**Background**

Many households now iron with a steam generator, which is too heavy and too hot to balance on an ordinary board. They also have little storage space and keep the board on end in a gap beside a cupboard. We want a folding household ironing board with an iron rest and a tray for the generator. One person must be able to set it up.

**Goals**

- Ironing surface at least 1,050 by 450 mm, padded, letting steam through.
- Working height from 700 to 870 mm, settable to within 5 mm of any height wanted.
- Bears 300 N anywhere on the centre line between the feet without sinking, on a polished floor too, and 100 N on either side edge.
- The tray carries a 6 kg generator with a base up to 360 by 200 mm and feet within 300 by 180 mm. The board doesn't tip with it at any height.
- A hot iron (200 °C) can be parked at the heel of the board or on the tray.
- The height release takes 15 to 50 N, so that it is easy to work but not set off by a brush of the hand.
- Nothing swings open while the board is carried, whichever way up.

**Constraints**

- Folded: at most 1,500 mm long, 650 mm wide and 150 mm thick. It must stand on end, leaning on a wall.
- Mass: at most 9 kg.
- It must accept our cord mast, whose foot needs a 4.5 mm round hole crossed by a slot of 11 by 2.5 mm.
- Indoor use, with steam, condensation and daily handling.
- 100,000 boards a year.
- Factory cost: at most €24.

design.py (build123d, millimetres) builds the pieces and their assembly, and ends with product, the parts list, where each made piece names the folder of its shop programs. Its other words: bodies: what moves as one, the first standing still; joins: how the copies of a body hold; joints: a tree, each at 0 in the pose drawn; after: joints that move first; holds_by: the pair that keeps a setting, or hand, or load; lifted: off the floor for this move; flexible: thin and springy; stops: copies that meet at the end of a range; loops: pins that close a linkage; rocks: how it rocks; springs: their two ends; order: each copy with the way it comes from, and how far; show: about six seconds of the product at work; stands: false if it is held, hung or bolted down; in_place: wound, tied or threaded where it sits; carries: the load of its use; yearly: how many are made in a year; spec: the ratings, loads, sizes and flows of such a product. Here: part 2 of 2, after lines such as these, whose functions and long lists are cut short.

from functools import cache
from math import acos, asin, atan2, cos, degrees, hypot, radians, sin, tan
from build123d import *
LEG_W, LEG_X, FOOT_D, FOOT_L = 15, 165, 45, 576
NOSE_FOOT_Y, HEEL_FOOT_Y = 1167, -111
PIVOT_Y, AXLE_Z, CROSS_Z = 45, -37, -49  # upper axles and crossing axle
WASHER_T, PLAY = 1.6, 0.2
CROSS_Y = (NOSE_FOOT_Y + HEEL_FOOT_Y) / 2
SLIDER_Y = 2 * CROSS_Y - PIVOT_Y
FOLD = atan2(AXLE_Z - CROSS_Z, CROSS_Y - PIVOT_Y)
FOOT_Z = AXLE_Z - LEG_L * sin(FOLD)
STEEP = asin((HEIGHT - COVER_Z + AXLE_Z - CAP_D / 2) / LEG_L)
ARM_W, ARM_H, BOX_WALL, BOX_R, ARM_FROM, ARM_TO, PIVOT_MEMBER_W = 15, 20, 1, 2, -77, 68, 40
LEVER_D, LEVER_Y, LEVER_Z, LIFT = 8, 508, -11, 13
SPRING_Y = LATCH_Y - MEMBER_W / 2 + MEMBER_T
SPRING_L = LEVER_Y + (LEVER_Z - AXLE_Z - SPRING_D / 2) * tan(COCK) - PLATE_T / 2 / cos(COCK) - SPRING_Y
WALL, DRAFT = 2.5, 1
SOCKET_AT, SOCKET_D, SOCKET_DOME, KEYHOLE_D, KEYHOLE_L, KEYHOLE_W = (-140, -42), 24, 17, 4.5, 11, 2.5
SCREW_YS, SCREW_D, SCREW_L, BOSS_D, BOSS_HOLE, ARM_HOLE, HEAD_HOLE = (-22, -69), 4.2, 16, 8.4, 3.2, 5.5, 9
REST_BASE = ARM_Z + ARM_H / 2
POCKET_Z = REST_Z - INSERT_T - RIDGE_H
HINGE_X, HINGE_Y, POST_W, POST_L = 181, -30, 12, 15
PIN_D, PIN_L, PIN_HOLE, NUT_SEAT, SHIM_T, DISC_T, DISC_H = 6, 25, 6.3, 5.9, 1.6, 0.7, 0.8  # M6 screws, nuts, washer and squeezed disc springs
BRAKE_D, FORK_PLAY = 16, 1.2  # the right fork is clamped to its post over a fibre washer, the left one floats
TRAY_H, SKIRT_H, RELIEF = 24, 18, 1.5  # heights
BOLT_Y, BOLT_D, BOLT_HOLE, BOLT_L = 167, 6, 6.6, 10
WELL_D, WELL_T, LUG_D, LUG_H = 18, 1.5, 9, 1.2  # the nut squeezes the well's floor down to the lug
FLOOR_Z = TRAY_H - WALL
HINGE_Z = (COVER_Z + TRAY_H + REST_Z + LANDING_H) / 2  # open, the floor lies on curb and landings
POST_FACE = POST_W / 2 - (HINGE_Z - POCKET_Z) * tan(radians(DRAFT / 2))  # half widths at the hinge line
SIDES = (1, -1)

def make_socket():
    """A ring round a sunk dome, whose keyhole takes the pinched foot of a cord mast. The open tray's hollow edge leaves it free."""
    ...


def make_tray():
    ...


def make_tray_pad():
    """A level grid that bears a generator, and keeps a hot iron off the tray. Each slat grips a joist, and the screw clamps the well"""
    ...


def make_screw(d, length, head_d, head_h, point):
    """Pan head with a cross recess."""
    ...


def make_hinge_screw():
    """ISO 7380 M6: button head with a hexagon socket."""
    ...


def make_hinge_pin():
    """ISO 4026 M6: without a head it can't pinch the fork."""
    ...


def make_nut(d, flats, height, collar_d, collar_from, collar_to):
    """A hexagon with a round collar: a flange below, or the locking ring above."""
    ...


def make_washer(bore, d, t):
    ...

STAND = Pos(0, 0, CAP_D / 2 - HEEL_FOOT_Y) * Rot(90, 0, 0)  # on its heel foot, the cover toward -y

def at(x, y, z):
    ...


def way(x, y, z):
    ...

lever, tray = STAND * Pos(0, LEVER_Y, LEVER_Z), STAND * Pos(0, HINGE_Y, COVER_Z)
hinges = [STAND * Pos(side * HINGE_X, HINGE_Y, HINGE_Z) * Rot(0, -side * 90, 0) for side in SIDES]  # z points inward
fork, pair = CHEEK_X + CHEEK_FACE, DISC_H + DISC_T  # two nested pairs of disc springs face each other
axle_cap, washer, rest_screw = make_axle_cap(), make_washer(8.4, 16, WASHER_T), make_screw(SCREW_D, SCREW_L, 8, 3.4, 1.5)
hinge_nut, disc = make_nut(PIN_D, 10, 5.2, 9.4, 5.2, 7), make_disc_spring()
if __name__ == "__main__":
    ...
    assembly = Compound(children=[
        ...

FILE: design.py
        STAND * Pos(*SOCKET_AT, POCKET_Z) * make_socket(),  # Mast socket-1
        *[STAND * Pos(side * LEG_X, y, REST_BASE - BOX_WALL) * Rot(180, 0, 0) * rest_screw for side in SIDES for y in SCREW_YS],  # Rest screw
        tray * make_tray(),  # Tray-1
        tray * make_tray_pad(),  # Tray pad-1
        tray * Pos(0, BOLT_Y, TRAY_H) * make_screw(BOLT_D, BOLT_L, 12, 4.6, 0.6),  # Tray screw-1

        tray * Pos(0, BOLT_Y, FLOOR_Z - LUG_H) * Rot(180, 0, 0) * make_nut(BOLT_D, 10, 6, 14.2, 0, 1.1),  # Tray nut-1
        *[hinge * Pos(Z=POST_FACE - WALL + PLAY + NUT_SEAT * tan(radians(DRAFT / 2))) * Rot(180, 0, 0) * hinge_nut for hinge in hinges],  # Hinge nut
        hinges[0] * Pos(Z=POST_FACE) * make_washer(6.4, BRAKE_D, FORK_PLAY),  # Friction washer-1
        hinges[0] * Pos(Z=fork) * make_washer(6.4, 12, SHIM_T),  # Hinge washer-1
        *[hinges[0] * Pos(Z=fork + SHIM_T + pair) * Rot(turn, 0, 0) * Pos(Z=z) * disc for turn, z in ((180, DISC_T), (180, 0), (0, 0), (0, DISC_T))],  # Disc spring
        hinges[0] * Pos(Z=fork + SHIM_T + 2 * pair) * make_hinge_screw(),  # Hinge screw-1
        hinges[1] * Pos(Z=PIN_L / 2) * make_hinge_pin(),  # Hinge pin-1
    ])


def made(name, material, finish, **more):
    return {name: {"folder": name.lower().replace(" ", "_"), "material": material, "finish": finish, **more}}


def copies(name, *numbers):
    return [f"{name}-{n}" for n in numbers]


def put(names, x, y, z, travel):
    return {"put": names, "from": way(x, y, z), "travel": travel}


def from_both_sides(name, pairs, travel, inside=False):
    return [put(copies(name, *[2 * pair + k for pair in pairs]), -side if inside else side, 0, 0, travel) for k, side in zip((-1, 0), SIDES)]


PAINT, PLASTIC = "#24231f paint", "#262625 plastic"
AXLES = ["Fixed axle-1", "Crossing axle-1", "Sliding axle-1"]
LEGS = [*copies("Nose leg", 1, 2), *copies("Heel leg", 1, 2)]
OPEN = degrees(STEEP - FOLD)
X = [1, 0, 0]
product = {
    "name": "Folding ironing board with iron rest and tray",
    "yearly": 100000,
    "pieces": {
        **made("Deck", "steel DC01", PAINT),
        **made("Felt pad", "felt", "grey felt"),
        **made("Foam pad", "foam", "grey foam"),
        **made("Cover", "fabric", "#0e0c10 fabric"),
        **made("Rail", "mild steel S235", PAINT),
        **made("Pivot member", "mild steel S235", PAINT),
        **made("Latch member", "mild steel S235", PAINT),
        **made("Outrigger", "mild steel S235", PAINT),
        **made("Lock bracket", "mild steel S235", PAINT),
        **made("Rest arm", "mild steel S235", PAINT),
        **made("Nose leg", "structural steel S355", PAINT),
        **made("Heel leg", "structural steel S355", PAINT),
        **made("Nose brace", "structural steel S355", PAINT),
        **made("Heel brace", "structural steel S355", PAINT),
        **made("Foot", "mild steel S235", PAINT),
        **made("Foot cap", "TPE", "#1c1c1a plastic"),
        **made("Fixed axle", "structural steel S355", "zinc steel"),
        **made("Crossing axle", "structural steel S355", "zinc steel"),
        **made("Sliding axle", "structural steel S355", "zinc steel"),
        **made("Slide", "acetal (POM)", "black plastic"),
        **made("Sleeve", "structural steel S355", "zinc steel"),
        **made("Lock rod", "structural steel S355", "zinc steel"),
        **made("Lock plate", "steel C45", "zinc steel"),
        **made("Lever", "structural steel S355", "zinc steel"),
        **made("Grip", "TPE", "black plastic"),
        **made("Lock spring", "spring steel", "blackened steel"),
        **made("Iron rest", "PA6-GF30", PLASTIC),
        **made("Left insert", "silicone", "#24252b rubber"),
        **made("Right insert", "silicone", "#24252b rubber"),
        **made("Mast socket", "TPU", "black plastic"),
        **made("Tray", "PP-GF30", PLASTIC),
        **made("Tray pad", "silicone", "#24252b rubber"),
        "Binding": {"bought": "cotton bias binding 25 mm, 3 m", "material": "fabric", "finish": "black fabric", "grams": 10},
        "Drawstring": {"bought": "polyester cord 3 mm, 3.1 m", "material": "fabric", "finish": "black fabric", "grams": 15},
        "Cord lock": {"bought": "sprung cord lock for two cords of 3 mm", "material": "acetal (POM)", "finish": "black plastic", "grams": 3},
        "Leg plug": {"bought": "ribbed plug for flat oval tube 30 x 15 x 0.7-1.5", "material": "LDPE", "finish": "black plastic", "grams": 1.7},
        "Axle cap": {"bought": "push-on axle cap 8 mm, domed, steel", "material": "spring steel", "finish": "zinc steel", "grams": 1.5, "flexible": True},
        "Washer": {"bought": "NYLON M8"},
        "Lever pin": {"bought": "slotted spring pin ISO 8752 3 x 12, heavy duty, 6.32 kN", "material": "spring steel", "finish": "oiled spring steel", "grams": 0.4, "flexible": True},
        "Rest screw": {"bought": "TAPPING 4.2x16"},
        "Tray screw": {"bought": "ISO7045 M6x10"},
        "Tray nut": {"bought": "serrated flange nut M6, class 8, zinc plated, DIN 6923", "material": "steel, class 8", "finish": "zinc steel", "grams": 3.8,
                     "threads": [{"male": False, "d": BOLT_D, "pitch": 1, "from": [0, 0, 0], "to": [0, 0, 6]}]},
        "Hinge screw": {"bought": "ISO7380 M6x25", "finish": "blackened steel"},
        "Hinge pin": {"bought": "ISO4026 M6x25", "finish": "blackened steel"},
        "Hinge nut": {"bought": "ISO7040 M6", "finish": "blackened steel"},
        "Hinge washer": {"bought": "ISO7089 M6", "finish": "blackened steel"},
        "Friction washer": {"bought": "vulcanised fibre washer 6.4 x 16 x 1.2", "material": "vulcanised fibre", "finish": "black plastic", "grams": 0.3},
        "Disc spring": {"bought": "disc spring DIN 2093 A, 12.5 x 6.2 x 0.7, 660 N", "material": "spring steel 51CrV4", "finish": "blackened steel", "grams": 0.5, "flexible": True},
    },
    "bodies": {
        "heel frame": [*copies("Heel leg", 1, 2), "Heel brace-1", *copies("Leg plug", 3, 4), "Foot-2", *copies("Foot cap", 3, 4)],
        "nose frame": [*copies("Nose leg", 1, 2), "Nose brace-1", *copies("Leg plug", 1, 2), "Foot-1", *copies("Foot cap", 1, 2), *AXLES[:2], *copies("Axle cap", 1, 2, 3, 4), *copies("Washer", 1, 2, 3, 4)],
        "top": ["Deck-1", "Felt pad-1", "Foam pad-1", "Cover-1", "Binding-1", "Drawstring-1", "Cord lock-1", *copies("Rail", 1, 2), "Pivot member-1", "Latch member-1", *copies("Outrigger", 1, 2),
                "Lock bracket-1", *copies("Rest arm", 1, 2), "Lock spring-1", "Iron rest-1", "Left insert-1", "Right insert-1", "Mast socket-1", *copies("Rest screw", 1, 2, 3, 4),
                "Hinge screw-1", "Hinge pin-1", *copies("Hinge nut", 1, 2), *copies("Disc spring", 1, 2, 3, 4), "Hinge washer-1", "Friction washer-1"],
        "slider": ["Sliding axle-1", *copies("Axle cap", 5, 6), *copies("Slide", 1, 2), "Sleeve-1", "Lock rod-1"],
        "lever": ["Lever-1", "Lock plate-1", "Lever pin-1", "Grip-1"],
        "tray": ["Tray-1", "Tray pad-1", "Tray screw-1", "Tray nut-1"],
    },
    "joins": [
        *[[name, "Deck-1", "weld"] for name in (*copies("Rail", 1, 2), *copies("Outrigger", 1, 2), "Latch member-1")],  # spot welds
        *[[rail, "Pivot member-1", "weld"] for rail in copies("Rail", 1, 2)],  # TIG, along the foot of the web
        ["Lock bracket-1", "Latch member-1", "weld"],  # spot welds
        *[[f"Rail-{n}", name, "weld"] for n in (1, 2) for name in ("Latch member-1", f"Outrigger-{n}")],  # TIG
        *[[arm, "Pivot member-1", "weld"] for arm in copies("Rest arm", 1, 2)],  # TIG, all round
        *[[leg, f"Foot-{n // 2 + 1}", "weld"] for n, leg in enumerate(LEGS)],  # TIG
        *[[leg, ("Nose brace-1", "Heel brace-1")[n // 2], "weld"] for n, leg in enumerate(LEGS)],  # TIG
        ["Lock rod-1", "Sleeve-1", "weld"],  # TIG, all round
        *[[f"Leg plug-{n + 1}", leg, "press"] for n, leg in enumerate(LEGS)],
        *[[f"Foot cap-{n + 1}", f"Foot-{n // 2 + 1}", "press"] for n in range(4)],
        *[[f"Axle cap-{n + 1}", AXLES[n // 2], "press"] for n in range(6)],
        ["Lever pin-1", "Lever-1", "press"], ["Lever pin-1", "Lock plate-1", "press"], ["Grip-1", "Lever-1", "press"],
        *[[name, "Iron rest-1", "snap"] for name in ("Left insert-1", "Right insert-1", "Mast socket-1")],
        ["Tray pad-1", "Tray-1", "clamp"],  # the lips of each slat are closer than its joist is thick
        ["Binding-1", "Cover-1", "sew"], ["Cord lock-1", "Drawstring-1", "clamp"],
    ],
    "joints": [
        # Shut, the plate's hook holds the crossing axle; open, the plate bites the rod, which slips through as the top is raised.
        {"name": "legs", "type": "hinge", "on": "heel frame", "moves": "nose frame", "at": at(0, CROSS_Y, CROSS_Z), "axis": [-1, 0, 0], "range": [0, 2 * OPEN],
         "after": {"lever": LIFT}, "holds_by": ["Lock plate-1", "Lock rod-1"], "lifted": True},
        {"name": "pivot", "type": "hinge", "on": "nose frame", "moves": "top", "at": at(0, PIVOT_Y, AXLE_Z), "axis": X},
        {"name": "slider", "type": "slide", "on": "top", "moves": "slider", "at": at(0, SLIDER_Y, AXLE_Z), "axis": way(0, -1, 0)},
        {"name": "lever", "type": "hinge", "on": "top", "moves": "lever", "at": at(0, LEVER_Y, LEVER_Z), "axis": [-1, 0, 0], "range": [0, LIFT]},
        # The tray is free at any height; only the floor is in its way while the board is on end
        {"name": "tray", "type": "hinge", "on": "top", "moves": "tray", "at": at(0, HINGE_Y, HINGE_Z), "axis": X, "range": [0, 180],
         "after": {"lever": LIFT, "legs": 2 * OPEN}, "holds_by": ["Friction washer-1", "Tray-1"]},
    ],

    "loops": [{"between": ["slider", "heel frame"], "at": at(0, SLIDER_Y, AXLE_Z), "axis": X}],
    "stops": [
        {"joint": "legs", "at": 0, "between": ["Crossing axle-1", "Lock bracket-1"]},
        {"joint": "legs", "at": 2 * OPEN, "between": ["Sleeve-1", "Lock bracket-1"]},
        {"joint": "lever", "at": 0, "between": ["Lock plate-1", "Lock rod-1"]},
        {"joint": "lever", "at": LIFT, "between": ["Grip-1", "Deck-1"]},
        {"joint": "tray", "at": 0, "between": ["Tray-1", "Cover-1"]},
        {"joint": "tray", "at": 180, "between": ["Tray-1", "Iron rest-1"]},
    ],
    "springs": [{"copy": "Lock spring-1", "from": ["top", at(0, SPRING_Y, AXLE_Z)], "to": ["lever", at(0, SPRING_Y + SPRING_L, AXLE_Z)]}],

    "order": [
        {"group": "heel frame", "steps": [{"put": ["Foot-2"]}, put(LEGS[2:], 0, cos(FOLD), sin(FOLD), 60), put(["Heel brace-1"], 0, 0, -1, 40),
                                          put(copies("Leg plug", 3, 4), 0, cos(FOLD), sin(FOLD), 15)]},
        {"group": "nose frame", "steps": [{"put": ["Foot-1"]}, put(LEGS[:2], 0, -cos(FOLD), sin(FOLD), 60), put(["Nose brace-1"], 0, 0, 1, 40),
                                          put(copies("Leg plug", 1, 2), 0, -cos(FOLD), sin(FOLD), 15)]},
        {"group": "rod", "steps": [{"put": ["Sleeve-1"]}, put(["Lock rod-1"], 0, -1, 0, 20)]},
        {"group": "frame", "steps": [{"put": ["Pivot member-1"]}, *from_both_sides("Rest arm", [1], 20), put(copies("Rail", 1, 2), 0, 0, 1, 30),
                                     put(["Latch member-1"], 0, 0, -1, 40), put(["Lock bracket-1"], 0, 0, -1, 50)]},
        {"put": ["Deck-1"]},
        *[{"put": [f"Outrigger-{n}"], "path": [way(-6 * side, 0, 0), way(0, 0, -20)]} for n, side in zip((1, 2), SIDES)],
        put(["@frame"], 0, 0, -1, 50),
        put(["Iron rest-1"], 0, 0, 1, 40),
        put(copies("Rest screw", 1, 2, 3, 4), 0, 0, -1, 40),
        put(["Lock plate-1"], 0, 0, -1, 60),
        {"put": ["Lever-1"], "path": [way(37, 0, 0), way(0, 0, -50)]},
        put(["Lever pin-1"], 0, -1, 0, 30),  # driven in through the latch member's side
        put(["Grip-1"], 0, -1, 0, 80),
        put(["Lock spring-1"], 0, 0, -1, 40),  # squeezed by hand
        {"put": ["@rod"], "path": [way(0, 100, 0), way(0, 0, -60)]},  # the lever is lifted for this and for the crossing axle
        *from_both_sides("Slide", [1], 20),
        put(["@nose frame"], 0, 0, -1, 60),
        put(["@heel frame"], 0, 0, -1, 80),
        put(copies("Washer", 1, 2, 3, 4), 0, 0, -1, 80),
        put(AXLES, 1, 0, 0, 450),
        *from_both_sides("Axle cap", [1, 2, 3], 10),
        *from_both_sides("Foot cap", [1, 2], 30),
        put(["Felt pad-1"], 0, 0, 1, 30),
        put(["Foam pad-1"], 0, 0, 1, 30),
        put(["Cover-1"], 0, 0, 1, 60),
        {"put": ["Binding-1"], "in_place": "wound"},  # binding and cord come sewn to the cover, and are drawn under the rim here
        {"put": ["Drawstring-1"], "in_place": "threaded"},
        put(["Cord lock-1"], 0, -1, 0, 55),  # pushed up the cord's ends, it draws the cover tight
        put(["Left insert-1", "Right insert-1"], 0, 0, 1, 40),
        put(["Mast socket-1"], 0, 0, 1, 20),
        put(copies("Hinge nut", 1, 2), 0, 0, 1, 20),
        {"group": "tray", "steps": [{"put": ["Tray-1"]}, put(["Tray pad-1"], 0, 0, -1, 30), put(["Tray screw-1"], 0, 0, 1, 20), put(["Tray nut-1"], 0, 0, -1, 30)]},
        put(["@tray"], 0, 0, 1, 40),
        put(["Friction washer-1"], 0, 0, 1, 30),
        put(["Hinge pin-1"], 1, 0, 0, 30),
        *[put([name], -1, 0, 0, 5) for name in ("Hinge washer-1", *copies("Disc spring", 1, 2, 3, 4))],
        put(["Hinge screw-1"], -1, 0, 0, 30),  # set to 2.4 N m of friction, which holds the tray shut
    ],
    "rocks": {"axis": [-1, 0, 0], "centre": at(0, HEEL_FOOT_Y, FOOT_Z), "range": [0, 90 - OPEN]},
    "show": [
        {"move": {"lever": LIFT}, "seconds": 0.6},
        {"move": {"legs": 2 * OPEN, "rock": 90 - OPEN}, "seconds": 2.8},
        {"move": {"lever": 0}, "seconds": 0.6},
        {"move": {"tray": 180}, "seconds": 2},
    ],
    "stands": False,  # on end it is held or leans on a wall; opened, it stands by itself on its four caps
    "carries": [{"on": ["Deck-1"], "newtons": 300, "way": way(0, 0, -1)}],
    "spec": {
        "size": [582, 130, 1340],
        "grams": 9900,
        "loads": [{"joint": "tray", "newton_metres": 12},  # a 6 kg steam generator
                  {"joint": "lever", "newtons": 50},
                  {"joint": "slider", "newtons": 650}],  # 300 N on the deck at 700 mm height, on a slippery floor
    },
}
